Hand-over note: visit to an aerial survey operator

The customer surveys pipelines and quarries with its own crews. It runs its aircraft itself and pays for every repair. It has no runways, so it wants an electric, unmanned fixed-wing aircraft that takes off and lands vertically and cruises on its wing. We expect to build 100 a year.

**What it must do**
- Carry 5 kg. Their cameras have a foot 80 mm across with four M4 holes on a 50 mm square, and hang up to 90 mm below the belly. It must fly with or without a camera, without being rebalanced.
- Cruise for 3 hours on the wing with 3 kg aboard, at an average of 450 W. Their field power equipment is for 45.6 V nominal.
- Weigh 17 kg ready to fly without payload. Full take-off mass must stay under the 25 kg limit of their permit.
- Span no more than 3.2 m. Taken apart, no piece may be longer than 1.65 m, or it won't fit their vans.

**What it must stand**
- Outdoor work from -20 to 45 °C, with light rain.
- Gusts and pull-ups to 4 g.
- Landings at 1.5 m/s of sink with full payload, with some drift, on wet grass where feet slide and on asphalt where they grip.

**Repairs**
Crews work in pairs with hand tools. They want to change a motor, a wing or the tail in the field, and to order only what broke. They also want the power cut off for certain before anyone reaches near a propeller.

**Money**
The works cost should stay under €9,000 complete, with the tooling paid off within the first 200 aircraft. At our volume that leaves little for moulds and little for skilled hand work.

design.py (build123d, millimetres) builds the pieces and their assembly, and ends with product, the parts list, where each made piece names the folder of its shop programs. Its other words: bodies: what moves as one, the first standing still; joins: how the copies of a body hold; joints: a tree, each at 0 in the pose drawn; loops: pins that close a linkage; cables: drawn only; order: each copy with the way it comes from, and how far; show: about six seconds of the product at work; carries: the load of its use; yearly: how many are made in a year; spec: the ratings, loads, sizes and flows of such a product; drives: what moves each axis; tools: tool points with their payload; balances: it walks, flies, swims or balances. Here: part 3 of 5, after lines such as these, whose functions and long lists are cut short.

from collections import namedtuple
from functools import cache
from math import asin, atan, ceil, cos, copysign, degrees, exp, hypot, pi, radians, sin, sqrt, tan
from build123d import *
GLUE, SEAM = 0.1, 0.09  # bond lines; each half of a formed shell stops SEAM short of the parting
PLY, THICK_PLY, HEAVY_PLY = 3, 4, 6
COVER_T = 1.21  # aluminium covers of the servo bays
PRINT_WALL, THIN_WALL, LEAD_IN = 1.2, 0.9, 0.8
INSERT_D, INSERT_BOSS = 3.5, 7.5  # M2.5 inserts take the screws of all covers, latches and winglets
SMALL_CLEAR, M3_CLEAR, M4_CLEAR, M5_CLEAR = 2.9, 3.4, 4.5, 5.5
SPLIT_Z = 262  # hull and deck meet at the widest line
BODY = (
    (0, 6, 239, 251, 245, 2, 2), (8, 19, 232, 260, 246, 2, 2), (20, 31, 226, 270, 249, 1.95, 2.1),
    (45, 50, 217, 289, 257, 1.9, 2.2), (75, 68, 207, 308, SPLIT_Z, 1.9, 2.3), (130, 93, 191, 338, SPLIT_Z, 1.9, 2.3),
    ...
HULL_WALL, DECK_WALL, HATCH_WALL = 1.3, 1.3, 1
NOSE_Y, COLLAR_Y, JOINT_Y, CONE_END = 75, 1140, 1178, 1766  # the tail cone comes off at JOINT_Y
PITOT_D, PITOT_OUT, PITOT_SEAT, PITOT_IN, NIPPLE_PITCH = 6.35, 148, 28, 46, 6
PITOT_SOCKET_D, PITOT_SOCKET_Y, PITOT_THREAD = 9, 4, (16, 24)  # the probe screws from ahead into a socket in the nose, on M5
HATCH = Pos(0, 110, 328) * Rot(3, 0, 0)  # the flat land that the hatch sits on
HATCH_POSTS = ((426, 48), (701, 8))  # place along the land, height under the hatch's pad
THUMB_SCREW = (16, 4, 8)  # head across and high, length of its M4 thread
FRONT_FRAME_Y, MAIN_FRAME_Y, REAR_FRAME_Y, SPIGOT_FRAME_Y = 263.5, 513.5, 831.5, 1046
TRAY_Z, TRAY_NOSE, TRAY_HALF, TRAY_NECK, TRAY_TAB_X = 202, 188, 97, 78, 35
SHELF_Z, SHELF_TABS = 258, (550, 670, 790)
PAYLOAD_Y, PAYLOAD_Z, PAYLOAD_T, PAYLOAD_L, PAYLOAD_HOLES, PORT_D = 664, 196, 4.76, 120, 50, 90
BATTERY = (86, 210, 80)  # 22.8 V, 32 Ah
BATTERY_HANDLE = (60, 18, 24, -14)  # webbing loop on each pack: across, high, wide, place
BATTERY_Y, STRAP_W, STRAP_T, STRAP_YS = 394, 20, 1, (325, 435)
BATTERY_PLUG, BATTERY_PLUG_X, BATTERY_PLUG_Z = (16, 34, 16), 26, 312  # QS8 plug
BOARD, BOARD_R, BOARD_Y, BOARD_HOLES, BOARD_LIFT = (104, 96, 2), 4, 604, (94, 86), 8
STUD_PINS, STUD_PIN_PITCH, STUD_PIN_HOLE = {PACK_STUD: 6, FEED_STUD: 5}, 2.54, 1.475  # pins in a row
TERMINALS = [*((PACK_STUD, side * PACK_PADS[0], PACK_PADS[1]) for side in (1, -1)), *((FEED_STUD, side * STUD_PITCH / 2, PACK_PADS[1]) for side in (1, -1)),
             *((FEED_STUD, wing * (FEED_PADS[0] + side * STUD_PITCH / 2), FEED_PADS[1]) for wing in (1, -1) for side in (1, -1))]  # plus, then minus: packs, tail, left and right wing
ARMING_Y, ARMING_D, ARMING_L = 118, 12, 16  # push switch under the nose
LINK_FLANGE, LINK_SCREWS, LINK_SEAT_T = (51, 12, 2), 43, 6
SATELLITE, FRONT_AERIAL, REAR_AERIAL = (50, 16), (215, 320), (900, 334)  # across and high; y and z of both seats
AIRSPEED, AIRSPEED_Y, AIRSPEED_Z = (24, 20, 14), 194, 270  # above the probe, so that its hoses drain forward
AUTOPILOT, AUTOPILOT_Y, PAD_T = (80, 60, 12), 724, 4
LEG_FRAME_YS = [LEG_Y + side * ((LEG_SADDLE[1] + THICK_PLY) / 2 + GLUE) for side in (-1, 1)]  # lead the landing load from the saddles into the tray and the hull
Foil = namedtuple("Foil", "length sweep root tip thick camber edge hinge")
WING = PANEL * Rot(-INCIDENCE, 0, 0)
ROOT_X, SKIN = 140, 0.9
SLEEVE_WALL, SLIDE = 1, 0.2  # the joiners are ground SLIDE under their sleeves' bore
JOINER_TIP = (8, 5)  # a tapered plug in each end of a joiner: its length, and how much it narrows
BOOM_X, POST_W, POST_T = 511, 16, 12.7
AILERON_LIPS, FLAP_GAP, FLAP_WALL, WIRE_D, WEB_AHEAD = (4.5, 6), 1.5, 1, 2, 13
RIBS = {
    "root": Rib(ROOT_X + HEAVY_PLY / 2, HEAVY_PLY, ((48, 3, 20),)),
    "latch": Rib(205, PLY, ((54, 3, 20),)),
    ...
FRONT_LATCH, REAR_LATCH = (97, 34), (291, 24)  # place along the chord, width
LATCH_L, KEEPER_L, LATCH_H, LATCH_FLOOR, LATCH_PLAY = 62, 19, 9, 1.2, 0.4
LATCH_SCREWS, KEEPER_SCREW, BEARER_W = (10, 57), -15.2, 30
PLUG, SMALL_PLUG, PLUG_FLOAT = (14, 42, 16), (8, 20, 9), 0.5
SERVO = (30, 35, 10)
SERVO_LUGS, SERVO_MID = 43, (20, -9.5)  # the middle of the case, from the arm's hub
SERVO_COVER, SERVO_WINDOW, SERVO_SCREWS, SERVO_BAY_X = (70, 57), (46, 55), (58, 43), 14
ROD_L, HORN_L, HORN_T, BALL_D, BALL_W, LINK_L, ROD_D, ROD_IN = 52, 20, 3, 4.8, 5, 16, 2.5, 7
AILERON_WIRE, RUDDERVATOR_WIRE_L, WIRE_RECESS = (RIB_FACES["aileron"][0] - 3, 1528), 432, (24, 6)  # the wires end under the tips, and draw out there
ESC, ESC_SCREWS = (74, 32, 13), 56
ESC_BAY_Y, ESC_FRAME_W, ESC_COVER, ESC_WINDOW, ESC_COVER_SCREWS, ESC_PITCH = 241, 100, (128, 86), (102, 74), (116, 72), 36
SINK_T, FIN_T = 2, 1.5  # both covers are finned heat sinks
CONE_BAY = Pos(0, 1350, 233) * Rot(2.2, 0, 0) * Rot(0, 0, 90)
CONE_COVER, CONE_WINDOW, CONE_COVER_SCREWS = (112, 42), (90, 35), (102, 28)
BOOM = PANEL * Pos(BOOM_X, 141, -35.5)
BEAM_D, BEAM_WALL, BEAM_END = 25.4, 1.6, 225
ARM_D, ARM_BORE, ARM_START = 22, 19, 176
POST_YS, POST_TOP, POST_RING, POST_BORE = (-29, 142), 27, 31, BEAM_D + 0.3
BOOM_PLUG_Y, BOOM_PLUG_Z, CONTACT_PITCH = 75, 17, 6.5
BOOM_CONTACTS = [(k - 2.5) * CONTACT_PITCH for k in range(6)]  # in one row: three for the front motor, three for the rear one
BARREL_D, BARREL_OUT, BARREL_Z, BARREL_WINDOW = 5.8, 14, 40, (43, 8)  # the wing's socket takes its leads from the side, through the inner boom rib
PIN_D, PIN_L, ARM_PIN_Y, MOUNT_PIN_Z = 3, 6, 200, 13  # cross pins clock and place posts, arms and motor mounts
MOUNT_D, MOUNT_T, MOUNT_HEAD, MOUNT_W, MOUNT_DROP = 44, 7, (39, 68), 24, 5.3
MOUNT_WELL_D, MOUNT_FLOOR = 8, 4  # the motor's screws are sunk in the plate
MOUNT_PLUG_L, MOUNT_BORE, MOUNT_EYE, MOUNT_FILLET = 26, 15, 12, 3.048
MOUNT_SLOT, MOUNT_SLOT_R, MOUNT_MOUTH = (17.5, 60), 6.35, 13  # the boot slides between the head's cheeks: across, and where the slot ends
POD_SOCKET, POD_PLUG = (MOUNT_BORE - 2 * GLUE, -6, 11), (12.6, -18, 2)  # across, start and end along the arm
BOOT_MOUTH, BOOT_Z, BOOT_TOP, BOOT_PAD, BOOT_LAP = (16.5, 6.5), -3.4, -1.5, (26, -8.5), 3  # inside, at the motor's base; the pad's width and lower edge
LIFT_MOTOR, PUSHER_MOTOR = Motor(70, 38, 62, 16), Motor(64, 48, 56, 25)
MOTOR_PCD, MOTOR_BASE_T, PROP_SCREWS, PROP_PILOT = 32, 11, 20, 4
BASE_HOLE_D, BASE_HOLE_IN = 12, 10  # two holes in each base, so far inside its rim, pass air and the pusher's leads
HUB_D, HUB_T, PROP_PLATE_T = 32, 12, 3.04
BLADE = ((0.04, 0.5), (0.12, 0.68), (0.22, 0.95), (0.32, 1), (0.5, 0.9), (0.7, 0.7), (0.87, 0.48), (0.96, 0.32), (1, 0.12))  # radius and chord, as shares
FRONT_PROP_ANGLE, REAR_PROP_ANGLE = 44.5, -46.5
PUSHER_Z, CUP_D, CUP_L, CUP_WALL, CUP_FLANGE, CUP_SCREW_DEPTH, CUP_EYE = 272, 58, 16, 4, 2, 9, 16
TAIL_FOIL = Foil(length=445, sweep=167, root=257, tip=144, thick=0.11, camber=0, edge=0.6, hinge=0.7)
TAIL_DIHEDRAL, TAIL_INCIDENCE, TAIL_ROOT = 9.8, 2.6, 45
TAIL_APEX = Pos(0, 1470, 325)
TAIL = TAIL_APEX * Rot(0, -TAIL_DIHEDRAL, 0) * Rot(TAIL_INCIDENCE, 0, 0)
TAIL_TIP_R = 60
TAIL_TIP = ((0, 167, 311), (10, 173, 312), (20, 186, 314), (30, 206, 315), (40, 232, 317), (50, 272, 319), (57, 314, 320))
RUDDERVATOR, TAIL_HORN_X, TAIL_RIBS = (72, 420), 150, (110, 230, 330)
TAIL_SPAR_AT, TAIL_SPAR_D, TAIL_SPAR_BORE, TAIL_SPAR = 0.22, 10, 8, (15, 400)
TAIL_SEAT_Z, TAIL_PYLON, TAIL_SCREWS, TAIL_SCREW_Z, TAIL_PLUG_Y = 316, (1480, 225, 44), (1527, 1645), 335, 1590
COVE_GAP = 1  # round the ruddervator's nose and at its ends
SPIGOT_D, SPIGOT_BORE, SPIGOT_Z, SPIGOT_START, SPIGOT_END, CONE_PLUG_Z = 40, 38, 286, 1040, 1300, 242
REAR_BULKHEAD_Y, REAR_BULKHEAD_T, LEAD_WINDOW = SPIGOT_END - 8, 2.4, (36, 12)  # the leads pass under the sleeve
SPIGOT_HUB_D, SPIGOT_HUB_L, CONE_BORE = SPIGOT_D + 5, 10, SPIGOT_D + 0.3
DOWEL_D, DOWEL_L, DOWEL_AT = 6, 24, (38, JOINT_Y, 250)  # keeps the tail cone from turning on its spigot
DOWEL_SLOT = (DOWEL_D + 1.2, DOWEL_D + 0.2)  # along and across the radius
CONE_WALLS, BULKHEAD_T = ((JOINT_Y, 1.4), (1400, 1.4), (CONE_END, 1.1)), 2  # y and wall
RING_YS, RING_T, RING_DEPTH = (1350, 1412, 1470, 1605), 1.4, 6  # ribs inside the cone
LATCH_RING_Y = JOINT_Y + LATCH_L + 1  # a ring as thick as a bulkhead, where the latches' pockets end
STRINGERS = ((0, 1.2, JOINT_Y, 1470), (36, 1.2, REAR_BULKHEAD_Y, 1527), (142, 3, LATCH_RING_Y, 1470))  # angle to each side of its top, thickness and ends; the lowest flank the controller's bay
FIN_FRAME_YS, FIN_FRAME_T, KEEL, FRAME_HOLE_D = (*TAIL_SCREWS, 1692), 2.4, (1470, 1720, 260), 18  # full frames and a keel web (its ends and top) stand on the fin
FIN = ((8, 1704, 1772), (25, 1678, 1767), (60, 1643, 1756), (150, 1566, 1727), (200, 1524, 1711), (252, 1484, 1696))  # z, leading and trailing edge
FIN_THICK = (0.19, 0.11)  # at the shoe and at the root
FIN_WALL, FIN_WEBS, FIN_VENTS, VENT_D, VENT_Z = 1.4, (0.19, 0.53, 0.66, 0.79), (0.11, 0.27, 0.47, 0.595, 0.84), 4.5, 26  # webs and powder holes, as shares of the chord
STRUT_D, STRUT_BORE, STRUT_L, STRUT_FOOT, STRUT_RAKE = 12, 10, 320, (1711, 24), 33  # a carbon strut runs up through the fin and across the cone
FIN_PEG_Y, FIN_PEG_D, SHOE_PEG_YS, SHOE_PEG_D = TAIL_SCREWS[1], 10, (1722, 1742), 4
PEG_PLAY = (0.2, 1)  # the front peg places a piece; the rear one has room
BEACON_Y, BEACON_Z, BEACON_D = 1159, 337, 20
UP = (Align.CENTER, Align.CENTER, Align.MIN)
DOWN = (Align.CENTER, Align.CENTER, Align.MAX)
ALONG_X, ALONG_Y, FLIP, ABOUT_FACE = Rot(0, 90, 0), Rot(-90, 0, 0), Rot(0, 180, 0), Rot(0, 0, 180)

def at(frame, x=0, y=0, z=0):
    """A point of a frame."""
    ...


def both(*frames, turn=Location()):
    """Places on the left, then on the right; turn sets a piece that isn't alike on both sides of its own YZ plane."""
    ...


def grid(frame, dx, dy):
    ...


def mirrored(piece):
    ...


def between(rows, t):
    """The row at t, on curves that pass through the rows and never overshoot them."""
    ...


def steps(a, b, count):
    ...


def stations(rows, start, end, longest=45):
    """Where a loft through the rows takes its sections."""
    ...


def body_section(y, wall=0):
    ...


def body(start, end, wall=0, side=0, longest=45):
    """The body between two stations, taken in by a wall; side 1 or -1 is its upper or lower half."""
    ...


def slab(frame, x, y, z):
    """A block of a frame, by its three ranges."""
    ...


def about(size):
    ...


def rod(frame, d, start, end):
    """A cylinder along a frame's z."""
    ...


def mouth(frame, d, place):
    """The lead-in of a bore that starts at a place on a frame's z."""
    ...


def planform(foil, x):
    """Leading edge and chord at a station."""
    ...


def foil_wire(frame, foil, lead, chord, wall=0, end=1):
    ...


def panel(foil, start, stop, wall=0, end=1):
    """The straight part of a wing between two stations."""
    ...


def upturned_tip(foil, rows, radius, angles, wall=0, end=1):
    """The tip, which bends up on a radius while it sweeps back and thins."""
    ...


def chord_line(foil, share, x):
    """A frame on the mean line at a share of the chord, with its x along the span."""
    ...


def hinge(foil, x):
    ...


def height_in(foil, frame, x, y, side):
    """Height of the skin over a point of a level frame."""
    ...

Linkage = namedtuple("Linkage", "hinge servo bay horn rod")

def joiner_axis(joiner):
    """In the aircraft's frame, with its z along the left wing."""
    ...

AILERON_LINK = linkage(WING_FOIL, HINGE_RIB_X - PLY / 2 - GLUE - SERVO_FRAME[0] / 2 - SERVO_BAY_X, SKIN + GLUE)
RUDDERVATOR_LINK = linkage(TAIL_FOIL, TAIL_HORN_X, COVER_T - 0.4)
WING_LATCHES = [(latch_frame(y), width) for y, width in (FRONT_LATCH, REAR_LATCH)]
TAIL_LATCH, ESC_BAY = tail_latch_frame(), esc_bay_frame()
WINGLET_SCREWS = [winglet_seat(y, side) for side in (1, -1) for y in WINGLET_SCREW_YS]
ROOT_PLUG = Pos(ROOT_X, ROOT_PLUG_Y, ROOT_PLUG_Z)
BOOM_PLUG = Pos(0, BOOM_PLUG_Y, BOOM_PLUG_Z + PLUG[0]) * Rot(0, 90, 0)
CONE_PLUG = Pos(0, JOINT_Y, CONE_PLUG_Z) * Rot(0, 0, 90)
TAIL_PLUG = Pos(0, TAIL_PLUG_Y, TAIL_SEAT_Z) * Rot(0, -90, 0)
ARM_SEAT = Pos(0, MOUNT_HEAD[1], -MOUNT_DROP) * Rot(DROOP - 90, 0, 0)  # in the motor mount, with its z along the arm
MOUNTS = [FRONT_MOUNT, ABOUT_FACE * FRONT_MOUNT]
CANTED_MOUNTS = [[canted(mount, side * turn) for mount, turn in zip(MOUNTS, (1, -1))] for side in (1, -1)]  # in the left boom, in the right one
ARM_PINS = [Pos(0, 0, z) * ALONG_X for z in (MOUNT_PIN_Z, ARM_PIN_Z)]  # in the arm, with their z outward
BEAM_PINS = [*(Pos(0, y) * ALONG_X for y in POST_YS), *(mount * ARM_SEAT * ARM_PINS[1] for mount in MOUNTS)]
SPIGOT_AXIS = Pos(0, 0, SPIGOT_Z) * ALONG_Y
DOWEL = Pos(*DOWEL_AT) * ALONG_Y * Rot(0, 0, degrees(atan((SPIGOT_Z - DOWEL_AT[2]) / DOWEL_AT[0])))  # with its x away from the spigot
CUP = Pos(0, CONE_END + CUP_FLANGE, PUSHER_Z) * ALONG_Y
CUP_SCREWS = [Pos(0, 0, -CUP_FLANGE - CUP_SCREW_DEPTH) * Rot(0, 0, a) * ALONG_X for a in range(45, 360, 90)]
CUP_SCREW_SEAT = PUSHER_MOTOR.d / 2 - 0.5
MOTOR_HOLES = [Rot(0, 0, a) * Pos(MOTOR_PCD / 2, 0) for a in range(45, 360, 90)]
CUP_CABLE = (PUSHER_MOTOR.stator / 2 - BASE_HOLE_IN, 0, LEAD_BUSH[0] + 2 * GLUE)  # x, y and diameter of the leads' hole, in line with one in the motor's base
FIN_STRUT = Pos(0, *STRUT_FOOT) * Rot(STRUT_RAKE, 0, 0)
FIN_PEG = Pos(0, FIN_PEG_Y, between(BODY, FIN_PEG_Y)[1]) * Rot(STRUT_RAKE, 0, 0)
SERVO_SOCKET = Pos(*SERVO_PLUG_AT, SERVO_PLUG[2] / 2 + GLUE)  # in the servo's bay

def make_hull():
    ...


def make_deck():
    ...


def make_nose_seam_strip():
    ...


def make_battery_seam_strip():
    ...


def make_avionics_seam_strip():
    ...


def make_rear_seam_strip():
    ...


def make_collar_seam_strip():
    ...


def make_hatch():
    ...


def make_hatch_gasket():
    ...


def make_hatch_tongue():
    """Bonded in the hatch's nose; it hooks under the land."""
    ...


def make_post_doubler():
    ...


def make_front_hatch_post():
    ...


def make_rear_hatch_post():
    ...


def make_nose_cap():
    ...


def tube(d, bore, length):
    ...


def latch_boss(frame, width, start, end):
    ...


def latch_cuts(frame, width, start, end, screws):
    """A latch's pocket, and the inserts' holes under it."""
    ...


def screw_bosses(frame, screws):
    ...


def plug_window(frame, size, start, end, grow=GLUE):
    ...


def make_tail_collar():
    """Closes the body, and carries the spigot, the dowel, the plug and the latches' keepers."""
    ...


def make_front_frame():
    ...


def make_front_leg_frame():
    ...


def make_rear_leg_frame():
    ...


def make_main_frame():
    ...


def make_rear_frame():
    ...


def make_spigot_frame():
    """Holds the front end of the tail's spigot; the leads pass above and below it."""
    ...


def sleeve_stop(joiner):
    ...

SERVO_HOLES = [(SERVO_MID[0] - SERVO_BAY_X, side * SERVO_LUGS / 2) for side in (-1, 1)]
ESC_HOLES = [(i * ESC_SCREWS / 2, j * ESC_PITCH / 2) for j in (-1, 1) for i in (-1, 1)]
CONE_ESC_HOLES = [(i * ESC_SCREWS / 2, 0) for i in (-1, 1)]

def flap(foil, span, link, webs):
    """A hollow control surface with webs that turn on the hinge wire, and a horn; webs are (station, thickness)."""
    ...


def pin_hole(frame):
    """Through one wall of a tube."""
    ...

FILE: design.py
def post_outline():
    with BuildSketch() as outline:
        Circle(POST_RING / 2)
        Rectangle(POST_W, POST_TOP, align=(Align.CENTER, Align.MIN))
        fillet(outline.vertices().group_by(Axis.Y)[-2], 3.5)
    return outline.sketch


def make_boom_post():
    """Bonded and pinned round the beam; its neck reaches up between the boom ribs."""
    with BuildPart() as post:
        with BuildSketch(Plane.XZ):
            add(post_outline())
            Circle(POST_BORE / 2, mode=Mode.SUBTRACT)
        extrude(amount=POST_T / 2, both=True)
        with Locations((0, 0, POST_TOP)):
            Hole(2.5, POST_TOP)  # M5
        add(pin_hole(ALONG_X), mode=Mode.SUBTRACT)
    return post.part


def mount_outline():
    with BuildSketch() as outline:
        Circle(MOUNT_D / 2)
        Rectangle(MOUNT_W, MOUNT_HEAD[1] + MOUNT_PLUG_L + 2, align=(Align.CENTER, Align.MIN))
        fillet(outline.vertices().filter_by(lambda v: 0 < v.Y < MOUNT_D / 2), 8)
    return outline.sketch

def make_motor_mount():
    """The motor hangs under its plate. Its hollow plug is bonded and pinned in the arm, and holds the motor's socket behind a lip."""
    slot_w, slot_end = MOUNT_SLOT
    with BuildPart() as slot:
        with BuildSketch():
            with Locations((0, slot_end)):
                RectangleRounded(slot_w, slot_end, MOUNT_SLOT_R, align=(Align.CENTER, Align.MAX))
        extrude(amount=-ARM_D)
        fillet(slot.edges().group_by(Axis.Z)[-1], MOUNT_FILLET)
    with BuildPart() as mount:
        extrude(mount_outline(), amount=MOUNT_T)
        add(slab(Location(), about(MOUNT_W), (MOUNT_HEAD[0], MOUNT_HEAD[1] + 5), (-MOUNT_DROP - ARM_D / 2, 0)))
        with BuildSketch(Plane.YZ):  # the root of the plate
            with Locations((MOUNT_HEAD[0], 0)):
                Rectangle(MOUNT_FILLET, MOUNT_FILLET, align=Align.MAX)
            with Locations((MOUNT_HEAD[0] - MOUNT_FILLET, -MOUNT_FILLET)):
                Circle(MOUNT_FILLET, mode=Mode.SUBTRACT)
        extrude(amount=MOUNT_W / 2, both=True)
        add(slot.part, mode=Mode.SUBTRACT)
        split(bisect_by=Plane(ARM_SEAT), keep=Keep.BOTTOM)
        with Locations(ARM_SEAT):
            Cylinder(ARM_BORE / 2 - GLUE, MOUNT_PLUG_L, align=UP)
        chamfer(mount.edges().sort_by(Axis.Y)[-1], LEAD_IN)
        add([rod(ARM_SEAT, MOUNT_MOUTH, POD_PLUG[1], 0), rod(ARM_SEAT, MOUNT_BORE, POD_SOCKET[1], MOUNT_PLUG_L), pin_hole(ARM_SEAT * ARM_PINS[0])], mode=Mode.SUBTRACT)
        with Locations(*(hole * Pos(0, 0, MOUNT_T) for hole in MOTOR_HOLES)):
            CounterBoreHole(M4_CLEAR / 2, MOUNT_WELL_D / 2, MOUNT_T - MOUNT_FLOOR)
        Hole(MOUNT_EYE / 2)  # over the shaft's end
    return mount.part


def make_lead_boot():
    """Bonded to a lift motor's base and to its plug; the three leads are laid in from above and potted."""
    rim, (plug_d, plug_back, _) = LIFT_MOTOR.stator / 2 + GLUE, POD_PLUG

    def trough(wall, start):
        with BuildPart() as form:
            with BuildSketch(Plane.XZ.offset(-rim - 2)) as flat:
                with Locations((0, BOOT_Z)):
                    SlotOverall(BOOT_MOUTH[0] + 2 * wall, BOOT_MOUTH[1] + 2 * wall)
            with BuildSketch(Plane(ARM_SEAT).offset(plug_back)):
                Circle(plug_d / 2 + GLUE + wall)
            loft()
            extrude(flat.sketch, amount=rim + 2 - start, dir=(0, -1, 0))
            add(rod(ARM_SEAT, plug_d + 2 * (GLUE + wall), plug_back, plug_back + BOOT_LAP + (not wall)))
        return form.part

    with BuildPart() as boot:
        add([trough(THIN_WALL, rim - 3), rod(Location(), 2 * (rim + PRINT_WALL), BOOT_PAD[1], BOOT_TOP) & slab(Location(), about(BOOT_PAD[0]), (0, 2 * rim), (-20, 0))])
        add([trough(0, rim - 4), rod(Location(), 2 * rim, -20, 5)], mode=Mode.SUBTRACT)
        split(bisect_by=Plane.XY.offset(BOOT_TOP), keep=Keep.BOTTOM)
    return boot.part


# ---------------------------------------------------------------- tail
def fin_section(z, wall=0):
    lead, trail = between(FIN, z)
    thick = FIN_THICK[0] + (FIN_THICK[1] - FIN_THICK[0]) * sqrt((z - FIN[0][0]) / (FIN[-1][0] - FIN[0][0]))
    return foil_wire(Pos(0, 0, z) * ALONG_X, TAIL_FOIL._replace(thick=thick, edge=0.9), lead, trail - lead, wall, 0.92 if wall else 1)


def fin(start, end, wall=0):
    return Solid.make_loft([fin_section(z, wall) for z in stations(FIN, start, end)])


def pylon(start, end, wall=0):
    """The streamlined stand of the tail; its lower part belongs to the cone."""
    lead, length, width = TAIL_PYLON
    section = foil_wire(Pos(0, 0, start) * ALONG_X, TAIL_FOIL._replace(thick=width / length, edge=2), lead, length, wall, 0.96 if wall else 1)
    return Solid.extrude(Face(section), (0, 0, end - start))


def fin_point(share, z):
    lead, trail = between(FIN, z)
    return Vector(0, lead + share * (trail - lead), z)


def fin_line(share):
    """A frame on the fin at a share of its chord, with its z up along the span."""
    low, high = fin_point(share, VENT_Z), fin_point(share, between(BODY, FIN_PEG_Y)[1])
    return Location(Plane(high, x_dir=(1, 0, 0), z_dir=high - low))


def cone_inside(start, end, more=0):
    """The room within the cone's skin, or so much less."""
    return Solid.make_loft([body_section(y, between(CONE_WALLS, y)[0] + more) for y in stations(BODY, start, end)])


def cone_ribs():
    """Rings and stringers keep the skin from buckling; frames and a keel web spread the fin's load, and one frame holds the strut."""
    across = lambda y, t: slab(Pos(0, y, 0), about(140), about(t), (200, 340))
    clear = cone_inside(JOINT_Y, FIN_FRAME_YS[-1], RING_DEPTH)
    rings = [across(LATCH_RING_Y, BULKHEAD_T) - clear, *(across(y, RING_T) - clear for y in RING_YS)]
    stringers = [slab(Pos(0, 0, PUSHER_Z) * Rot(0, turn, 0), about(t), ends, (0, 80)) - clear for angle, t, *ends in STRINGERS for turn in sorted({angle, -angle})]
    leads = [rod(Pos(side * CUP_CABLE[0], 0, PUSHER_Z) * ALONG_Y, FRAME_HOLE_D, JOINT_Y, CONE_END) for side in (-1, 1)]
    frames = [frame - leads for frame in (*(across(y, FIN_FRAME_T) for y in FIN_FRAME_YS), slab(FIN_STRUT, about(100), about(RING_T), (STRUT_L - 90, STRUT_L + 18)))]
    with BuildSketch(Plane.YZ) as keel:
        Polygon((KEEL[0], 230), (KEEL[1], 230), (KEEL[1], 242), (FIN_FRAME_YS[-1], KEEL[2]), (FIN_FRAME_YS[0], KEEL[2]), (KEEL[0], 240), align=None)
    return [*rings, *stringers, *frames, extrude(keel.sketch, amount=RING_T / 2, both=True)]


def rear_bulkhead():
    """Takes the force at the spigot's end into the cone's skin all round."""
    with BuildPart() as bulkhead:
        with BuildSketch(Plane.XZ.offset(-REAR_BULKHEAD_Y)):
            with Locations((0, PUSHER_Z)):
                Rectangle(140, 140)
            with Locations((0, CONE_PLUG_Z)):
                SlotOverall(*LEAD_WINDOW, mode=Mode.SUBTRACT)
        extrude(amount=REAR_BULKHEAD_T / 2, both=True)
    return bulkhead.part


def make_tail_cone():
    """With the tail's pylon, an unbroken sleeve for the spigot, and sockets for the fin's strut and peg."""
    width, latches, bulkhead, ribs = REAR_LATCH[1], both(TAIL_LATCH, turn=ABOUT_FACE), rear_bulkhead(), cone_ribs()
    hubs = [rod(SPIGOT_AXIS, SPIGOT_HUB_D, y, y + SPIGOT_HUB_L) for y in (JOINT_Y, REAR_BULKHEAD_Y - SPIGOT_HUB_L / 2)]
    with BuildPart() as room:
        add([cone_inside(JOINT_Y + BULKHEAD_T, CONE_END - CUP_L), pylon(295, TAIL_SEAT_Z - BULKHEAD_T, PRINT_WALL)])
        inner = [*ribs, rod(FIN_PEG, FIN_PEG_D + 4, -8, 14), rod(FIN_STRUT, STRUT_D + 3, STRUT_L - 90, STRUT_L + 2),
                 bulkhead, *hubs, plug_window(CONE_PLUG, PLUG, -1, 8, 1.6),
                 rod(SPIGOT_AXIS, CONE_BORE + 2 * THIN_WALL, JOINT_Y, REAR_BULKHEAD_Y), rod(DOWEL, DOWEL_D + 6, -1, DOWEL_L / 2 + 1),
                 *(rod(Pos(0, y, TAIL_SEAT_Z), 11, -11, 1) for y in TAIL_SCREWS), plug_window(TAIL_PLUG, SMALL_PLUG, -6, 1, 1.6),
                 slab(CONE_BAY, about(CONE_COVER[0] + 4), about(CONE_COVER[1] + 3.4), (-12, 2)),
                 *(rod(place, INSERT_BOSS, 0, 5) for place in grid(CONE_BAY, *CONE_COVER_SCREWS))]
        for frame in latches:
            inner += [latch_boss(frame, width, -3, LATCH_L), *screw_bosses(frame, LATCH_SCREWS)]
        for solid in inner:
            add(solid, mode=Mode.SUBTRACT)
    with BuildPart() as cone:
        add([body(JOINT_Y, CONE_END), pylon(294, TAIL_SEAT_Z)])
        add(room.part, mode=Mode.SUBTRACT)
        cuts = [rod(SPIGOT_AXIS, CONE_BORE, JOINT_Y - 1, SPIGOT_END + 1), plug_window(CONE_PLUG, PLUG, -1, 20), plug_window(TAIL_PLUG, SMALL_PLUG, -12, 1),
                mouth(DOWEL, DOWEL_SLOT[1], 0), mouth(SPIGOT_AXIS, CONE_BORE, JOINT_Y),
                *(rod(Pos(0, y, TAIL_SEAT_Z), 5, -12, 1) for y in TAIL_SCREWS), rod(FIN_PEG, FIN_PEG_D + PEG_PLAY[1], -8, 12), rod(FIN_STRUT, STRUT_D + PEG_PLAY[0], 0, STRUT_L + GLUE),
                slab(CONE_BAY, about(CONE_COVER[0] + 0.8), about(CONE_COVER[1] + 0.8), (-12, 0)), slab(CONE_BAY, about(CONE_WINDOW[0]), about(CONE_WINDOW[1]), (-1, 8)),
                *(rod(place, INSERT_D, -1, 6) for place in grid(CONE_BAY, *CONE_COVER_SCREWS)), rod(CUP, CUP_D + 0.2, -CUP_FLANGE - CUP_L - 2, 1)]
        for screw in CUP_SCREWS:
            cuts += [rod(CUP * screw, M3_CLEAR, 20, 40), rod(CUP * screw, 6.5, CUP_SCREW_SEAT, 40)]
        for frame in latches:
            cuts += latch_cuts(frame, width, -3, LATCH_L, LATCH_SCREWS)
        add(cuts, mode=Mode.SUBTRACT)
        with BuildSketch(Plane(DOWEL)):
            SlotOverall(*DOWEL_SLOT)
        extrude(amount=DOWEL_L, mode=Mode.SUBTRACT)
    return cone.part


def make_ventral_fin():
    """The rear foot: webs and a carbon strut keep its sides from buckling. It is bonded under the cone, on the strut and a hollow peg."""
    belly = lambda wall: body(FIN[-1][1] - 20, CONE_END, -GLUE - wall)
    with BuildPart() as room:
        add(fin(FIN[0][0] + 8, FIN[-1][0] - 1, FIN_WALL) - belly(1.5))
        for solid in (*(slab(line, about(40), about(THIN_WALL), about(700)) for line in (FIN_STRUT, *map(fin_line, FIN_WEBS))), rod(FIN_STRUT, STRUT_D + 2, 20, STRUT_L),
                      rod(FIN_STRUT, STRUT_D + 6, -20, 24)):
            add(solid, mode=Mode.SUBTRACT)
    with BuildPart() as piece:
        add(fin(FIN[0][0], FIN[-1][0]) - belly(0))
        add(room.part, mode=Mode.SUBTRACT)
        add(rod(FIN_PEG, FIN_PEG_D, -5, 11) & belly(1))
        add([rod(FIN_STRUT, STRUT_D + PEG_PLAY[0], -GLUE, STRUT_L), rod(FIN_PEG, FIN_PEG_D - 4, -8, 12), *(rod(fin_line(share), VENT_D, -10, 10) for share in FIN_VENTS),
             rod(Pos(0, 0, VENT_Z) * ALONG_Y, VENT_D, *(fin_point(share, VENT_Z).Y for share in FIN_VENTS[::len(FIN_VENTS) - 1])),
             *(rod(Pos(0, y, FIN[0][0]), SHOE_PEG_D + play, -1, 7) for y, play in zip(SHOE_PEG_YS, PEG_PLAY))], mode=Mode.SUBTRACT)
    return piece.part


def make_fin_shoe():
    z, lead, trail = FIN[0]
    sole = foil_wire(ALONG_X, TAIL_FOIL._replace(thick=FIN_THICK[0], edge=0.9), lead + 20, trail - lead - 22)
    with BuildPart() as shoe:
        add(Solid.make_loft([sole, Pos(0, 0, -GLUE) * fin_section(z)]))
        with Locations(*((0, y, z - 1) for y in SHOE_PEG_YS)):
            Cylinder(SHOE_PEG_D / 2, 7, align=UP)
    return shoe.part


def make_pusher_cup():
    """The firewall: the motor is screwed to it, and it is screwed into the cone."""
    with BuildPart() as cup:
        Cylinder(PUSHER_MOTOR.d / 2, CUP_FLANGE, align=DOWN)
        Cylinder(CUP_D / 2, CUP_FLANGE + CUP_L, align=DOWN)
        chamfer(cup.edges().group_by(Axis.Z)[0], LEAD_IN)
        add(rod(Location(), CUP_D - 2 * CUP_WALL, -CUP_FLANGE - CUP_L, -CUP_WALL), mode=Mode.SUBTRACT)
        Hole(CUP_EYE / 2)
        with Locations(*MOTOR_HOLES):
            Hole(M4_CLEAR / 2)
        with Locations(CUP_CABLE[:2]):
            Hole(CUP_CABLE[2] / 2)
        add([rod(screw, 3, 20, CUP_D) for screw in CUP_SCREWS], mode=Mode.SUBTRACT)  # M3
    return cup.part


def tail_saddle(wall=0, end=1, reach=1):
    """The rounded bottom of the V, between the roots of both panels."""
    radius = TAIL_ROOT / tan(radians(TAIL_DIHEDRAL))
    axis = TAIL_APEX * Pos(0, 0, hypot(radius, TAIL_ROOT))
    return Solid.make_loft([foil_wire(axis * Rot(0, -s * TAIL_DIHEDRAL, 0) * Pos(0, 0, -radius) * Rot(TAIL_INCIDENCE, 0, 0), TAIL_FOIL,
                                      *planform(TAIL_FOIL, TAIL_ROOT * (1 + s * s) / 2), wall, end) for s in steps(-reach, reach, 8)])


TAIL_SPAR_AXIS = chord_line(TAIL_FOIL, TAIL_SPAR_AT, TAIL_SPAR[0]) * ALONG_X
TAIL_SPAR_L = TAIL_SPAR[1] - TAIL_SPAR[0]
TAIL_LEAD_AT = 0.45  # share of the chord at which the servo's lead runs


def make_tail_centre():
    spars, leads = both(TAIL * TAIL_SPAR_AXIS), both(TAIL * chord_line(TAIL_FOIL, TAIL_LEAD_AT, TAIL_ROOT) * ALONG_X)
    with BuildPart() as room:
        add([tail_saddle(THIN_WALL, 0.92, 0.96), pylon(TAIL_SEAT_Z + BULKHEAD_T, 331, PRINT_WALL + 2) & slab(Location(), about(60), (1540, 1635), (300, 340))])
        for solid in (*(rod(spar, TAIL_SPAR_D + 5, -14, 40) for spar in spars), *(rod(Pos(0, y, TAIL_SEAT_Z), 13, -1, 40) for y in TAIL_SCREWS)):
            add(solid, mode=Mode.SUBTRACT)
    with BuildPart() as centre:
        add([tail_saddle(), pylon(TAIL_SEAT_Z, 329)])
        add(room.part, mode=Mode.SUBTRACT)
        add([*(rod(spar, TAIL_SPAR_D + 2 * GLUE, -GLUE, 45) for spar in spars), *(rod(lead, 13, -5, 5) for lead in leads),
             plug_window(TAIL_PLUG, SMALL_PLUG, -1, 6)], mode=Mode.SUBTRACT)
        for y in TAIL_SCREWS:
            add([rod(Pos(0, y, TAIL_SEAT_Z), M4_CLEAR, -1, 30), rod(Pos(0, y, TAIL_SCREW_Z), 8.5, 0, 30)], mode=Mode.SUBTRACT)
    return centre.part


def ruddervator_cove(grow):
    """The room that the ruddervator swings in, grown by a wall."""
    first, last = (hinge(TAIL_FOIL, x) for x in RUDDERVATOR)
    length, gap = (last.position - first.position).length, COVE_GAP + grow
    r0, r1 = (height_in(TAIL_FOIL, frame, 0, 0, 1) + gap for frame in (first, last))
    nose = Solid.make_cone(r0, r1, length + 2 * gap, Plane(first * Pos(-gap, 0) * ALONG_X))
    return nose + slab(first, (-gap, length + gap), (-5 - grow, 120), (-20, 20))


@cache
def make_left_tail_panel():
    foil, bay = TAIL_FOIL, RUDDERVATOR_LINK.bay
    walls, pin = [TAIL_ROOT + 0.7, *TAIL_RIBS, foil.length - 0.5], hinge(foil, TAIL_ROOT) * ALONG_X
    with BuildPart() as room:
        add([panel(foil, a + 0.5, b - 0.5, FLAP_WALL, 0.9) for a, b in zip(walls, walls[1:])])
        for solid in (ruddervator_cove(1), rod(pin, WIRE_D + 4, -3, RUDDERVATOR_WIRE_L + 5), slab(bay, about(SERVO_COVER[0] + 4), about(SERVO_COVER[1] + 3), (-8, 1.5)),
                      *(rod(place, INSERT_BOSS, 0, 5) for place in grid(bay, *SERVO_SCREWS))):
            add(solid, mode=Mode.SUBTRACT)
    with BuildPart() as tail:
        add([panel(foil, TAIL_ROOT + GLUE, foil.length), upturned_tip(foil, TAIL_TIP, TAIL_TIP_R, steps(0, TAIL_TIP[-1][0], 12))])
        add(room.part, mode=Mode.SUBTRACT)
        add(ruddervator_cove(0), mode=Mode.SUBTRACT)
        with BuildSketch(Plane.XY.offset(WIRE_D)):  # a recess for pliers round the wire's end
            with Locations(tuple(at(pin, z=RUDDERVATOR_WIRE_L - WIRE_RECESS[0] / 4))[:2]):
                SlotOverall(*WIRE_RECESS, rotation=hinge(foil, 0).orientation.Z)
        extrude(amount=-10, mode=Mode.SUBTRACT)
        add([rod(TAIL_SPAR_AXIS, TAIL_SPAR_D + 2 * GLUE, 0, TAIL_SPAR_L), rod(pin, WIRE_D + 2 * GLUE, -3, RUDDERVATOR_WIRE_L),
             rod(chord_line(foil, TAIL_LEAD_AT, TAIL_ROOT) * ALONG_X, 10, -5, TAIL_RIBS[-1]), rod(chord_line(foil, 0.82, TAIL_ROOT) * ALONG_X, 4, -3, 4),
             slab(bay, about(SERVO_COVER[0] + 0.8), about(SERVO_COVER[1] + 0.8), (-10, 0)), slab(bay, about(SERVO_WINDOW[0]), about(SERVO_WINDOW[1]), (-1, 4)),
             *(rod(place, INSERT_D, -1, 6) for place in grid(bay, *SERVO_SCREWS))], mode=Mode.SUBTRACT)
    return tail.part


def make_right_tail_panel():
    return mirrored(make_left_tail_panel())


@cache
def make_left_ruddervator():
    return flap(TAIL_FOIL, RUDDERVATOR, RUDDERVATOR_LINK, [(285, 1.2)])


def make_right_ruddervator():
    return mirrored(make_left_ruddervator())


def make_propeller_plate():
    with BuildPart() as plate:
        with BuildSketch():
            Circle(HUB_D / 2 - 1)
            with PolarLocations(PROP_SCREWS / 2, 2):
                Circle(M3_CLEAR / 2, mode=Mode.SUBTRACT)
        extrude(amount=PROP_PLATE_T)
    return plate.part


def make_power_board():
    """Measures the packs' current and feeds all controllers and regulators."""
    with BuildPart() as board:
        with BuildSketch():
            RectangleRounded(*BOARD[:2], BOARD_R)
            with GridLocations(*BOARD_HOLES, 2, 2):
                Circle(1.6, mode=Mode.SUBTRACT)
            for size, x, y in TERMINALS:
                with Locations((x, y)), GridLocations(STUD_PIN_PITCH, STUD_PIN_PITCH, STUD_PINS[size], STUD_PINS[size]):
                    Circle(STUD_PIN_HOLE / 2, mode=Mode.SUBTRACT)
        extrude(amount=BOARD[2])
    return board.part


# ---------------------------------------------------------------- bought parts
def screw(d, length, head_d, head_h, key, domed=False):
    with BuildPart() as piece:
        with BuildSketch(Plane.XZ):
            with BuildLine():
                Polyline((0, head_h), (0, -length), (0.38 * d, -length), (d / 2, 0.12 * d - length), (d / 2, 0), (head_d / 2, 0), (head_d / 2, head_h * (0.2 if domed else 0.9)))
                crown = (head_d * (0.24 if domed else 0.46), head_h)
                if domed:
                    RadiusArc((head_d / 2, 0.2 * head_h), crown, -0.6 * head_d)
                else:
                    Line((head_d / 2, 0.9 * head_h), crown)
                Line(crown, (0, head_h))
            make_face()
        revolve(axis=Axis.Z)
        with BuildSketch(Plane.XY.offset(head_h)):
            RegularPolygon(key / 2, 6, major_radius=False)
        extrude(amount=-0.55 * head_h, mode=Mode.SUBTRACT)
    return piece.part


def make_cap_screw(d, length):
    return screw(d, length, {2: 3.8, 3: 5.5, 4: 7, 5: 8.5}[d], d, {2: 1.5, 3: 2.5, 4: 3, 5: 4}[d])


def make_button_screw(d, length):
    return screw(d, length, 1.9 * d, 0.55 * d, {2.5: 1.5, 3: 2, 4: 2.5}[d], domed=True)


def hexagon(across, height, bore):
    with BuildPart() as piece:
        with BuildSketch():
            RegularPolygon(across / 2, 6, major_radius=False)
            Circle(bore / 2, mode=Mode.SUBTRACT)
        extrude(amount=height)
    return piece.part


def make_link_nut():
    with BuildPart() as nut:
        add(hexagon(4, 1.6, 2))
        with Locations((0, 0, 1.6)):
            Cone(1.9, 1.6, 0.6, align=UP)
        Hole(1)
    return nut.part


def make_dowel(d, length):
    with BuildPart() as dowel:
        Cylinder(d / 2, length, align=UP)
        chamfer(dowel.edges().filter_by(GeomType.CIRCLE), d / 10)
    return dowel.part


def make_thumb_screw():
    """Its knurl, and the washer that keeps it in the hatch, aren't drawn."""
    across, height, length = THUMB_SCREW
    with BuildPart() as piece:
        Cylinder(across / 2, height, align=UP)
        fillet(piece.edges().group_by(Axis.Z)[-1], 1.5)
        Cylinder(2, length, align=DOWN)
    return piece.part


def make_pitot_probe():
    """Along z from the nose's tip: a mouth for the total pressure, and four holes for the static; the inner tube isn't drawn."""
    with BuildPart() as probe:
        add(rod(Location(), PITOT_D, -PITOT_OUT, PITOT_THREAD[0]))
        fillet(probe.edges().group_by(Axis.Z)[0], 1.8)
        add(rod(Location(), 5, *PITOT_THREAD))  # M5
        add(rod(Location(), 2, -PITOT_OUT, 20 - PITOT_OUT), mode=Mode.SUBTRACT)
        add([rod(Pos(0, 0, 50 - PITOT_OUT) * Rot(0, 0, a) * ALONG_X, 1, 2, PITOT_D) for a in range(45, 360, 90)], mode=Mode.SUBTRACT)
    return probe.part


def make_pitot_socket():
    """The hoses stay on its nipples when the probe comes off; its two O-rings and its passages aren't drawn."""
    with BuildPart() as socket:
        add([rod(Location(), PITOT_SOCKET_D, PITOT_SOCKET_Y, PITOT_SEAT + 1), rod(Location(), 2 * NIPPLE_PITCH, PITOT_SEAT, PITOT_IN - 8)])
        add([rod(Pos(side * NIPPLE_PITCH / 2, 0), 3, PITOT_SEAT + 1, PITOT_IN) for side in (-1, 1)])
        add([rod(Location(), PITOT_D + GLUE, 0, PITOT_THREAD[0]), rod(Location(), 5, 0, PITOT_THREAD[1] + 2)], mode=Mode.SUBTRACT)
    return socket.part


def make_insert(d, length):
    """Drawn at its hole's size, without the knurl or barbs that hold it."""
    with BuildPart() as insert:
        Cylinder((d + 1) / 2, length, align=DOWN)
        Hole(d / 2)
    return insert.part


def unit(length, width, height, corner=2):
    """A cased module that stands on z = 0."""
    with BuildPart() as case:
        with BuildSketch():
            RectangleRounded(length, width, corner)
        extrude(amount=height)
        chamfer(case.edges().group_by(Axis.Z)[-1], min(1, height / 4))
    return case.part


def make_motor_base(motor):
    with BuildPart() as base:
        Cylinder(motor.stator / 2, MOTOR_BASE_T, align=UP)
        with PolarLocations(motor.stator / 2 - BASE_HOLE_IN, 2):
            Hole(BASE_HOLE_D / 2)
        Cylinder(11, motor.height - 8, align=UP)  # carries the stator and both bearings
        Hole(8)
        with Locations(*MOTOR_HOLES):
            Cylinder(2, MOTOR_BASE_T - 1, align=UP, mode=Mode.SUBTRACT)
    return base.part


def make_motor_bearing():
    with BuildPart() as bearing:
        add(tube(16, 8, 5))
        add([Pos(0, 0, z) * tube(14, 10, 0.4) for z in (0, 4.6)], mode=Mode.SUBTRACT)  # shields
    return bearing.part


def make_motor_windings(motor):
    with BuildPart() as stator:
        with Locations((0, 0, (MOTOR_BASE_T + motor.height - 7) / 2)):
            Cylinder(motor.stator / 2, motor.stack)
            Cylinder(motor.stator / 2 - 2, motor.stack + 4)
            Cylinder(11, motor.height, mode=Mode.SUBTRACT)
            with PolarLocations(motor.stator / 2 - 4, 24):
                Box(14, 1.2, motor.height, mode=Mode.SUBTRACT)
    return stator.part


def make_motor_bell(motor):
    with BuildPart() as bell:
        with BuildSketch(Plane.XY.offset(MOTOR_BASE_T + 0.6)):
            Circle(motor.d / 2)
            Circle(motor.stator / 2 + 0.3, mode=Mode.SUBTRACT)  # steel ring with its magnets
        extrude(amount=motor.height - MOTOR_BASE_T - 6.6)
        with BuildSketch(Plane.XY.offset(motor.height - 6)):
            Circle(motor.d / 2)
            with PolarLocations((motor.stator + HUB_D) / 4, 6):
                RectangleRounded((motor.stator - HUB_D) / 2 - 3, 14, 3, mode=Mode.SUBTRACT)
        extrude(amount=3)
        chamfer(bell.edges().group_by(Axis.Z)[-1].sort_by(SortBy.LENGTH)[-1], 2)
        with Locations((0, 0, motor.height)):
            Cylinder(HUB_D / 2 - 1, 7.5, align=DOWN)
            Cylinder(3.97, motor.height - 0.5, align=DOWN)  # shaft
            Cylinder(PROP_PILOT / 2 - 0.02, 6, align=UP)
            with PolarLocations(PROP_SCREWS / 2, 2):
                Hole(1.5, 6.5)
    return bell.part


def make_propeller(size, clockwise):
    """Pulls toward +z; clockwise as seen from there."""
    diameter, pitch, widest = size
    sections = []
    for share in [BLADE[0][0], *(s for a, b in zip(BLADE, BLADE[1:]) for s in steps(a[0], b[0], 2)[1:])]:
        r, chord = share * diameter / 2, widest * between(BLADE, share)[0]
        root = exp(-(share / 0.16) ** 2)  # the blade lies down and thickens into the hub
        angle = degrees(atan(pitch / (2 * pi * r))) * (1 - root) * 0.95 + 6 * root
        foil = Foil(1, 0, 0, 0, thick=0.09 + 0.26 * root, camber=0.035 * chord * (1 - root), edge=0.2, hinge=0)
        sections.append(foil_wire(Pos(r, 0, -2 * (1 - root)) * Rot(-angle, 0, 0), foil, -0.45 * chord, chord))
    blade = Solid.make_loft(sections)
    blade = blade if clockwise else blade.mirror(Plane.XZ)
    with BuildPart() as propeller:
        Cylinder(HUB_D / 2, HUB_T)
        add([blade, ABOUT_FACE * blade])
        Hole(PROP_PILOT / 2)
        with PolarLocations(PROP_SCREWS / 2, 2):
            Hole(1.6)
    return propeller.part


def make_controller():
    with BuildPart() as case:
        add(unit(*ESC))
        with Locations(*((x, 0) for x, _ in CONE_ESC_HOLES)):
            Cylinder(1.5, 6, align=UP, mode=Mode.SUBTRACT)
        with Locations((0, 0, ESC[2])):
            with GridLocations(1, 5, 1, 5):
                Box(ESC[0] - 16, 2, 2, align=DOWN, mode=Mode.SUBTRACT)  # fins
    return case.part


def make_servo_case():
    with BuildPart() as case:
        with Locations(SERVO_MID):
            Box(*SERVO)
            fillet(case.edges().filter_by(Axis.X), 1.5)
            with BuildSketch(Plane.XY.offset(-SERVO[2] / 2)):
                with Locations(SERVO_MID):
                    SlotOverall(SERVO_LUGS + 8, 9, rotation=90)
                    with GridLocations(1, SERVO_LUGS, 1, 2):
                        Circle(1.5, mode=Mode.SUBTRACT)
        extrude(amount=SERVO[2])
        add(rod(ALONG_X, 9, 2.5, 6))
        add(rod(ALONG_X, 5.1, 2, 10), mode=Mode.SUBTRACT)
    return case.part


def make_servo_arm():
    """The output shaft with its aluminium arm on 25 splines."""
    with BuildPart() as arm:
        with BuildSketch(Plane.YZ):
            Circle(4.2)
            Polygon((-3.6, 0), (-2.8, -HORN_L), (2.8, -HORN_L), (3.6, 0), align=None)
            with Locations((0, -HORN_L)):
                Circle(2.8)
                Circle(1.05, mode=Mode.SUBTRACT)
        extrude(amount=HORN_T / 2, both=True)
        add(rod(ALONG_X, 5, 0, 9.9))
    return arm.part


def make_link_ball():
    with BuildPart() as ball:
        Sphere(BALL_D / 2)
        Cylinder(1.7, BALL_W)
        Hole(1.02)
    return ball.part


def make_link_socket():
    with BuildPart() as socket:
        add([rod(ALONG_X, 7.6, -1.5, 1.5), slab(Location(), (-1.5, 1.5), (2, 7), (-2, 2)), rod(ALONG_Y, 5, 6, LINK_L)])
        Sphere(BALL_D / 2 + 0.04, rotation=(0, 90, 0), mode=Mode.SUBTRACT)
        add(rod(ALONG_Y, ROD_D, LINK_L - ROD_IN - 1, LINK_L), mode=Mode.SUBTRACT)
    return socket.part


PUSH_ROD_L = round(ROD_L - 2 * (LINK_L - ROD_IN))


def make_push_rod():
    with BuildPart() as piece:
        Cylinder(ROD_D / 2, PUSH_ROD_L, align=DOWN)
    return piece.part


def latch_pan(width, start, end, screws):
    """A tray that is open toward the joint."""
    with BuildPart() as pan:
        add(slab(Location(), sorted((start, end)), about(width), (-LATCH_H, 0)))
        add(slab(Location(), sorted((0, end - copysign(1.2, end))), about(width - 2.4), (LATCH_FLOOR - LATCH_H, 1)), mode=Mode.SUBTRACT)
        with Locations(*((x, 0) for x in screws)):
            Hole(SMALL_CLEAR / 2)
    return pan.part


# Shut, the line from the claw to the bail's pin passes 1.1 under the lever's pivot, so that a pull holds the lever down
LEVER, LEVER_PIVOT, BAIL_PIVOT, CLAW = (15.5, 51), (19, -3.4), (31, -5.6), (-8, -3)
BAIL_ARM, BAIL_TOP, BAIL_BOTTOM = 2, -0.4, -4


def latch_pin(pivot, d, length):
    return rod(Pos(pivot[0], 0, pivot[1]) * ALONG_Y, d, -length / 2, length / 2)


def make_latch_base(width):
    with BuildPart() as base:
        add(latch_pan(width, 1, LATCH_L, LATCH_SCREWS))
        add(latch_pin(LEVER_PIVOT, 2, width - 1))
    return base.part

def make_latch_lever(width):
    """Its heel is cut back, to clear the floor as it opens."""
    floor, across = LATCH_FLOOR - LATCH_H, width - 3.4 - 2 * BAIL_ARM
    with BuildPart() as lever:
        with BuildSketch(Plane.XZ):
            Polygon((LEVER[0], 0.6), (LEVER[0], floor + 3), (LEVER[0] + 2, floor + 1), (BAIL_PIVOT[0], floor), (LEVER[1], floor), (LEVER[1], 0.6), align=None)
        extrude(amount=across / 2, both=True)
        chamfer(lever.edges().group_by(Axis.Z)[-1], 0.5)
        add(slab(Location(), LEVER, about(across - 2.4), (-LATCH_H, -0.6)), mode=Mode.SUBTRACT)
        add([latch_pin(LEVER_PIVOT, 2.05, width), latch_pin(BAIL_PIVOT, 2.05, width)], mode=Mode.SUBTRACT)
    return lever.part


def make_latch_bail(width):
    """Its arms lie outside the lever and over the pivot. It is drawn shut, under the keeper's claw; its spring isn't drawn."""
    nose, heel, across = CLAW[0] - 4, BAIL_PIVOT[0] + 2.5, width - 3
    with BuildPart() as bail:
        add(slab(Location(), (nose, heel), about(across), (LEVER_PIVOT[1] + 1.2, BAIL_TOP)))
        add([slab(Location(), (nose, CLAW[0]), about(across), (BAIL_BOTTOM, BAIL_TOP)), slab(Location(), (heel - 5, heel), about(across), (BAIL_PIVOT[1] - 1.8, BAIL_TOP))])
        add(slab(Location(), (CLAW[0], heel + 1), about(across - 2 * BAIL_ARM), (-LATCH_H, 0)), mode=Mode.SUBTRACT)
        add(latch_pin(BAIL_PIVOT, 2, across - 1))
    return bail.part


def make_latch_keeper(width):
    with BuildPart() as keeper:
        add(latch_pan(width, -1, -KEEPER_L, [KEEPER_SCREW]))
        add([slab(Location(), CLAW, about(width - 12), (-LATCH_H, 0)), slab(Location(), (CLAW[0] - 1.2, CLAW[1]), about(width - 12), (BAIL_TOP + GLUE, 0.6))])
    return keeper.part


def make_socket(size):
    """Lies behind the mating plane x = 0."""
    with BuildPart() as socket:
        add(slab(Location(), (-size[0], 0), about(size[1]), about(size[2])))
        add(slab(Location(), (-size[0] * 0.45, 0), about(size[1] - 3), about(size[2] - 3)), mode=Mode.SUBTRACT)
    return socket.part


def make_plug(size, play=0.4):
    with BuildPart() as plug:
        add(slab(Location(), (-size[0] * 0.4, 0), about(size[1] - 3 - play), about(size[2] - 3 - play)))
        chamfer(plug.edges().group_by(Axis.X)[0], 0.8)
        add(slab(Location(), (0, size[0]), about(size[1]), about(size[2])))
    return plug.part


def make_boom_socket():
    """A right-angle socket: its six solder barrels stand out of its inboard side."""
    with BuildPart() as socket:
        add(make_socket(PLUG))
        add([rod(Pos(BOOM_PLUG_Z + PLUG[0] - BARREL_Z, y), BARREL_D, -BARREL_OUT, 1 - PLUG[2] / 2) for y in BOOM_CONTACTS])
    return socket.part


def make_pod_socket():
    """Along the arm; its key and its contacts aren't drawn."""
    d, start, end = POD_SOCKET
    with BuildPart() as socket:
        add(rod(Location(), d, start, end))
        add(rod(Location(), POD_PLUG[0] + 2 * GLUE, start, POD_PLUG[2] + GLUE), mode=Mode.SUBTRACT)
    return socket.part


def make_pod_plug():
    with BuildPart() as plug:
        add(rod(Location(), *POD_PLUG))
        chamfer(plug.edges().group_by(Axis.Z)[-1], LEAD_IN)
    return plug.part


def make_arming_socket():
    with BuildPart() as socket:
        with BuildSketch(Plane.YZ):
            SlotOverall(*LINK_FLANGE[:2])
            Rectangle(*BATTERY_PLUG[1:], mode=Mode.SUBTRACT)
            with GridLocations(LINK_SCREWS, 1, 2, 1):
                Circle(SMALL_CLEAR / 2, mode=Mode.SUBTRACT)
        extrude(amount=-LINK_FLANGE[2])
        add(make_socket(BATTERY_PLUG))
    return socket.part


def make_arming_plug():
    """Its two contacts are bridged; it is pulled by its loop."""
    with BuildPart() as plug:
        add(make_plug(BATTERY_PLUG, play=-0.04))
        with BuildSketch():
            with Locations((BATTERY_PLUG[0] + 6, 0)):
                RectangleRounded(24, 26, 8)
                RectangleRounded(19, 21, 5.5, mode=Mode.SUBTRACT)
        extrude(amount=3, both=True)
    return plug.part


def make_battery():
    with BuildPart() as pack:
        Box(*BATTERY, align=UP)
        fillet(pack.edges().filter_by(Axis.Y), 4)
        across, height, width, y = BATTERY_HANDLE
        with BuildSketch(Plane.XZ.offset(-y)):
            with Locations((0, BATTERY[2])):
                RectangleRounded(across, 2 * (height + 1.5), 12)
                RectangleRounded(across - 3, 2 * height, 10.5, mode=Mode.SUBTRACT)
        extrude(amount=width / 2, both=True)
    return pack.part


def make_battery_strap():
    with BuildPart() as strap:
        with BuildSketch(Plane.XZ):
            with Locations((0, (BATTERY[2] - THICK_PLY) / 2)):
                RectangleRounded(2 * (BATTERY[0] + GLUE + STRAP_T), BATTERY[2] + THICK_PLY + 2 * STRAP_T, 1.5)
                Rectangle(2 * (BATTERY[0] + GLUE), BATTERY[2] + THICK_PLY, mode=Mode.SUBTRACT)
        extrude(amount=STRAP_W / 2, both=True)
    return strap.part


def make_autopilot():
    """The sensor cube on its carrier, with the sockets along both sides."""
    with BuildPart() as autopilot:
        add(unit(*AUTOPILOT, 4))
        with BuildSketch(Plane.XY.offset(AUTOPILOT[2])) as cube:
            Rectangle(38, 38)
            chamfer(cube.vertices(), 5)
        extrude(amount=20)
        with Locations((0, 0, AUTOPILOT[2])):
            with GridLocations(60, 13, 2, 4):
                Box(5, 10, 4, align=DOWN, mode=Mode.SUBTRACT)
    return autopilot.part


def make_autopilot_pad():
    with BuildPart() as pad:
        with BuildSketch():
            RectangleRounded(AUTOPILOT[0] - 4, AUTOPILOT[1] - 4, 6)
            RectangleRounded(AUTOPILOT[0] - 28, AUTOPILOT[1] - 28, 6, mode=Mode.SUBTRACT)
        extrude(amount=PAD_T)
    return pad.part


def make_arming_switch():
    with BuildPart() as switch:
        Cylinder(ARMING_D / 2, ARMING_L, align=UP)
        Cylinder(ARMING_D / 2 + 1.5, 1.5, align=DOWN)
        Cylinder(ARMING_D / 2 - 2, 2.5, align=DOWN)
    return switch.part


def puck(d, height, stem=0):
    with BuildPart() as piece:
        Cylinder(d / 2, height, align=UP)
        fillet(piece.edges().group_by(Axis.Z)[-1], min(5, height - 1))
        if stem:
            Cylinder(4, stem, align=DOWN)
    return piece.part


# ---------------------------------------------------------------- places of the copies: left side first
ARMS = both(*(BOOM * mount * ARM_SEAT for mount in MOUNTS))  # front left, rear left, front right, rear right
LIFT_MOUNTS = both(*(BOOM * mount for mount in CANTED_MOUNTS[0]))
LIFT_MOTORS = both(*(BOOM * mount * FLIP for mount in CANTED_MOUNTS[0]))
LIFT_ROTORS = both(*(BOOM * mount * FLIP * Rot(0, 0, -angle) for mount, angle in zip(CANTED_MOUNTS[0], (FRONT_PROP_ANGLE, REAR_PROP_ANGLE))))
PUSHER_ROTOR = CUP  # parked level, as for landing
SEATS = [*(rotor * Pos(0, 0, LIFT_MOTOR.height) for rotor in LIFT_ROTORS), PUSHER_ROTOR * Pos(0, 0, PUSHER_MOTOR.height)]
PROPELLERS = [seat * Pos(0, 0, HUB_T / 2) * FLIP for seat in SEATS]
LINKS = [Linkage(*(parent * frame for frame in link)) for parent, link in ((WING, AILERON_LINK), (TAIL, RUDDERVATOR_LINK))]
LINK_PINS = [link.rod * Pos(0, y) * ALONG_X for link in LINKS for y in (0, ROD_L)]
LINK_ENDS = both(*(link.rod * end for link in LINKS for end in (Location(), Pos(0, ROD_L) * ABOUT_FACE)))
SERVO_PLUGS = both(*(link.bay * SERVO_SOCKET for link in LINKS), turn=ABOUT_FACE)
WINGLET_SEATS = both(*(WING * seat for seat in WINGLET_SCREWS))
WIDE_LATCHES = both(WING * WING_LATCHES[0][0], turn=ABOUT_FACE)
NARROW_LATCHES = both(WING * WING_LATCHES[1][0], TAIL_LATCH, turn=ABOUT_FACE)
BAYS = [*((link.bay, SERVO_SCREWS, SERVO_HOLES, COVER_T) for link in LINKS), (WING * ESC_BAY, ESC_COVER_SCREWS, ESC_HOLES, SINK_T)]
COVER_SEATS = both(*(place for bay, screws, _, _ in BAYS for place in grid(bay, *screws))) + grid(CONE_BAY, *CONE_COVER_SCREWS)
COVER_HEADS = both(*(place for bay, screws, _, t in BAYS for place in grid(bay * Pos(0, 0, -t), *screws))) + grid(CONE_BAY * Pos(0, 0, -SINK_T), *CONE_COVER_SCREWS)
UNIT_HEADS = both(*(bay * Pos(*hole, -t) for bay, _, holes, t in BAYS for hole in holes)) + [CONE_BAY * Pos(*hole, -SINK_T) for hole in CONE_ESC_HOLES]
# In each boom: the pins of both posts, of both arms in the beam, and of both motor mounts
BOOM_PINS = [[*(boom * pin * Pos(0, 0, d / 2 - PIN_L) for pin, d in zip(BEAM_PINS, (POST_RING, POST_RING, BEAM_D, BEAM_D))),
              *(boom * mount * ARM_SEAT * ARM_PINS[0] * Pos(0, 0, MOUNT_BORE / 2) for mount in mounts)] for boom, mounts in zip(both(BOOM), CANTED_MOUNTS)]
LATCH_SEATS = [latch * Pos(x, 0, -LATCH_H) for latch in WIDE_LATCHES + NARROW_LATCHES for x in (KEEPER_SCREW, *LATCH_SCREWS)]
SHELF, TRAY = Pos(0, 0, SHELF_Z + PLY), Pos(0, 0, TRAY_Z + THICK_PLY)
BOARD_AT = SHELF * Pos(0, BOARD_Y, BOARD_LIFT)
BOARD_POSTS = grid(SHELF * Pos(0, BOARD_Y), *BOARD_HOLES)
BATTERIES = both(TRAY * Pos(BATTERY[0] / 2 + GLUE, BATTERY_Y))
BATTERY_PLUGS = [Pos(side * BATTERY_PLUG_X, MAIN_FRAME_Y - 5, BATTERY_PLUG_Z) * Rot(0, 0, -90) for side in (1, -1)]
PLUGS = [*both(WING * ROOT_PLUG, BOOM * BOOM_PLUG, turn=ABOUT_FACE), CONE_PLUG]  # left root, left boom, right root, right boom, tail cone
PITOT = Pos(0, 0, BODY[0][4]) * ALONG_Y
AUTOPILOT_AT = SHELF * Pos(0, AUTOPILOT_Y, PAD_T)
REGULATOR, REGULATORS = (42, 22, 12), both(SHELF * Pos(30, 672))
RADIO, RADIO_AT = (32, 50, 12), SHELF * Pos(-44, 803)
RECEIVER, RECEIVER_AT = (22, 36, 10), SHELF * Pos(44, 803)
AIRSPEED_AT, SATELLITES = Pos(0, AIRSPEED_Y, AIRSPEED_Z), [Pos(0, *FRONT_AERIAL), Pos(0, *REAR_AERIAL)]
PAYLOAD_SOCKET = Pos(0, PAYLOAD_Y - 24, PAYLOAD_Z + PAYLOAD_T + SMALL_PLUG[2] / 2) * Rot(0, 0, 90)
BEACON_AT = Pos(0, BEACON_Y, BEACON_Z)
BLADE_SENSOR, BLADE_SENSOR_AT = (20, 5, 2.5), CUP * Pos(0, 0, -CUP_WALL) * FLIP  # looks through the cup's eye at the magnet in the shaft's end


def joiner_tube(j):
    return j.d - SLIDE, j.bore, 2 * (j.reach - JOINER_TIP[0])


if __name__ == "__main__":
    here = Location()
    copies = lambda piece, places: [place * piece for place in places]
    wings, tails, booms = both(WING), both(TAIL), both(BOOM)
    ribs = {name: both(WING * Pos(x, 0)) for name, (x, *_) in RIBS.items()}
    joiner = lambda j: joiner_axis(j) * Pos(0, 0, JOINER_TIP[0] - j.reach) * tube(*joiner_tube(j))
    tips = lambda j: both(joiner_axis(j) * Pos(0, 0, j.reach - JOINER_TIP[0]))
    flanks = both(Pos(0, 0, SPLIT_Z), turn=FLIP)
    centre_sleeve = lambda j: joiner_axis(j) * Pos(0, 0, 1 - ROOT_X) * tube(j.d + 2 * SLEEVE_WALL, j.d, 2 * (ROOT_X - 1))
    wing_sleeves = lambda j: copies(tube(j.d + 2 * SLEEVE_WALL, j.d, j.reach + PLY - ROOT_X), both(joiner_axis(j) * Pos(0, 0, ROOT_X + 0.5)))
    stops = lambda j: copies(sleeve_stop(j), both(joiner_axis(j) * Pos(0, 0, j.reach + 0.5)))
    wide, narrow = FRONT_LATCH[1], REAR_LATCH[1]
    assembly = Compound(children=[
        here * make_hull(),  # Hull-1
        here * make_deck(),  # Deck-1
        here * make_nose_cap(),  # Nose cap-1
        PITOT * make_pitot_socket(),  # Pitot socket-1
        PITOT * make_pitot_probe(),  # Pitot probe-1
        *copies(make_nose_seam_strip(), flanks),  # Nose seam strip
        *copies(make_battery_seam_strip(), flanks),  # Battery seam strip
        *copies(make_avionics_seam_strip(), flanks),  # Avionics seam strip
        *copies(make_rear_seam_strip(), flanks),  # Rear seam strip
        *copies(make_collar_seam_strip(), flanks),  # Collar seam strip
        here * make_tail_collar(),  # Tail collar-1
        SPIGOT_AXIS * Pos(0, 0, SPIGOT_START) * tube(SPIGOT_D, SPIGOT_BORE, SPIGOT_END - SPIGOT_START),  # Tail spigot-1
        DOWEL * Pos(0, 0, -DOWEL_L / 2) * make_dowel(DOWEL_D, DOWEL_L),  # Tail dowel-1
        Pos(0, SPIGOT_FRAME_Y) * make_spigot_frame(),  # Spigot frame-1
        HATCH * make_hatch(),  # Hatch-1
        HATCH * make_hatch_gasket(),  # Hatch gasket-1
        HATCH * make_hatch_tongue(),  # Hatch tongue-1
        HATCH * Pos(0, HATCH_POSTS[0][0], -DECK_WALL - GLUE - PLY) * make_post_doubler(),  # Post doubler-1
        HATCH * Pos(0, HATCH_POSTS[0][0], -DECK_WALL - GLUE - PLY) * make_front_hatch_post(),  # Front hatch post-1
        HATCH * Pos(0, HATCH_POSTS[1][0], -DECK_WALL) * make_rear_hatch_post(),  # Rear hatch post-1
        *copies(make_thumb_screw(), [HATCH * Pos(0, y, height + HATCH_WALL) for y, height in HATCH_POSTS]),  # Hatch screw
        Pos(0, FRONT_FRAME_Y) * make_front_frame(),  # Front frame-1
        Pos(0, LEG_FRAME_YS[0]) * make_front_leg_frame(),  # Front leg frame-1
        Pos(0, LEG_FRAME_YS[1]) * make_rear_leg_frame(),  # Rear leg frame-1
        Pos(0, MAIN_FRAME_Y) * make_main_frame(),  # Main frame-1
        Pos(0, REAR_FRAME_Y) * make_rear_frame(),  # Rear frame-1
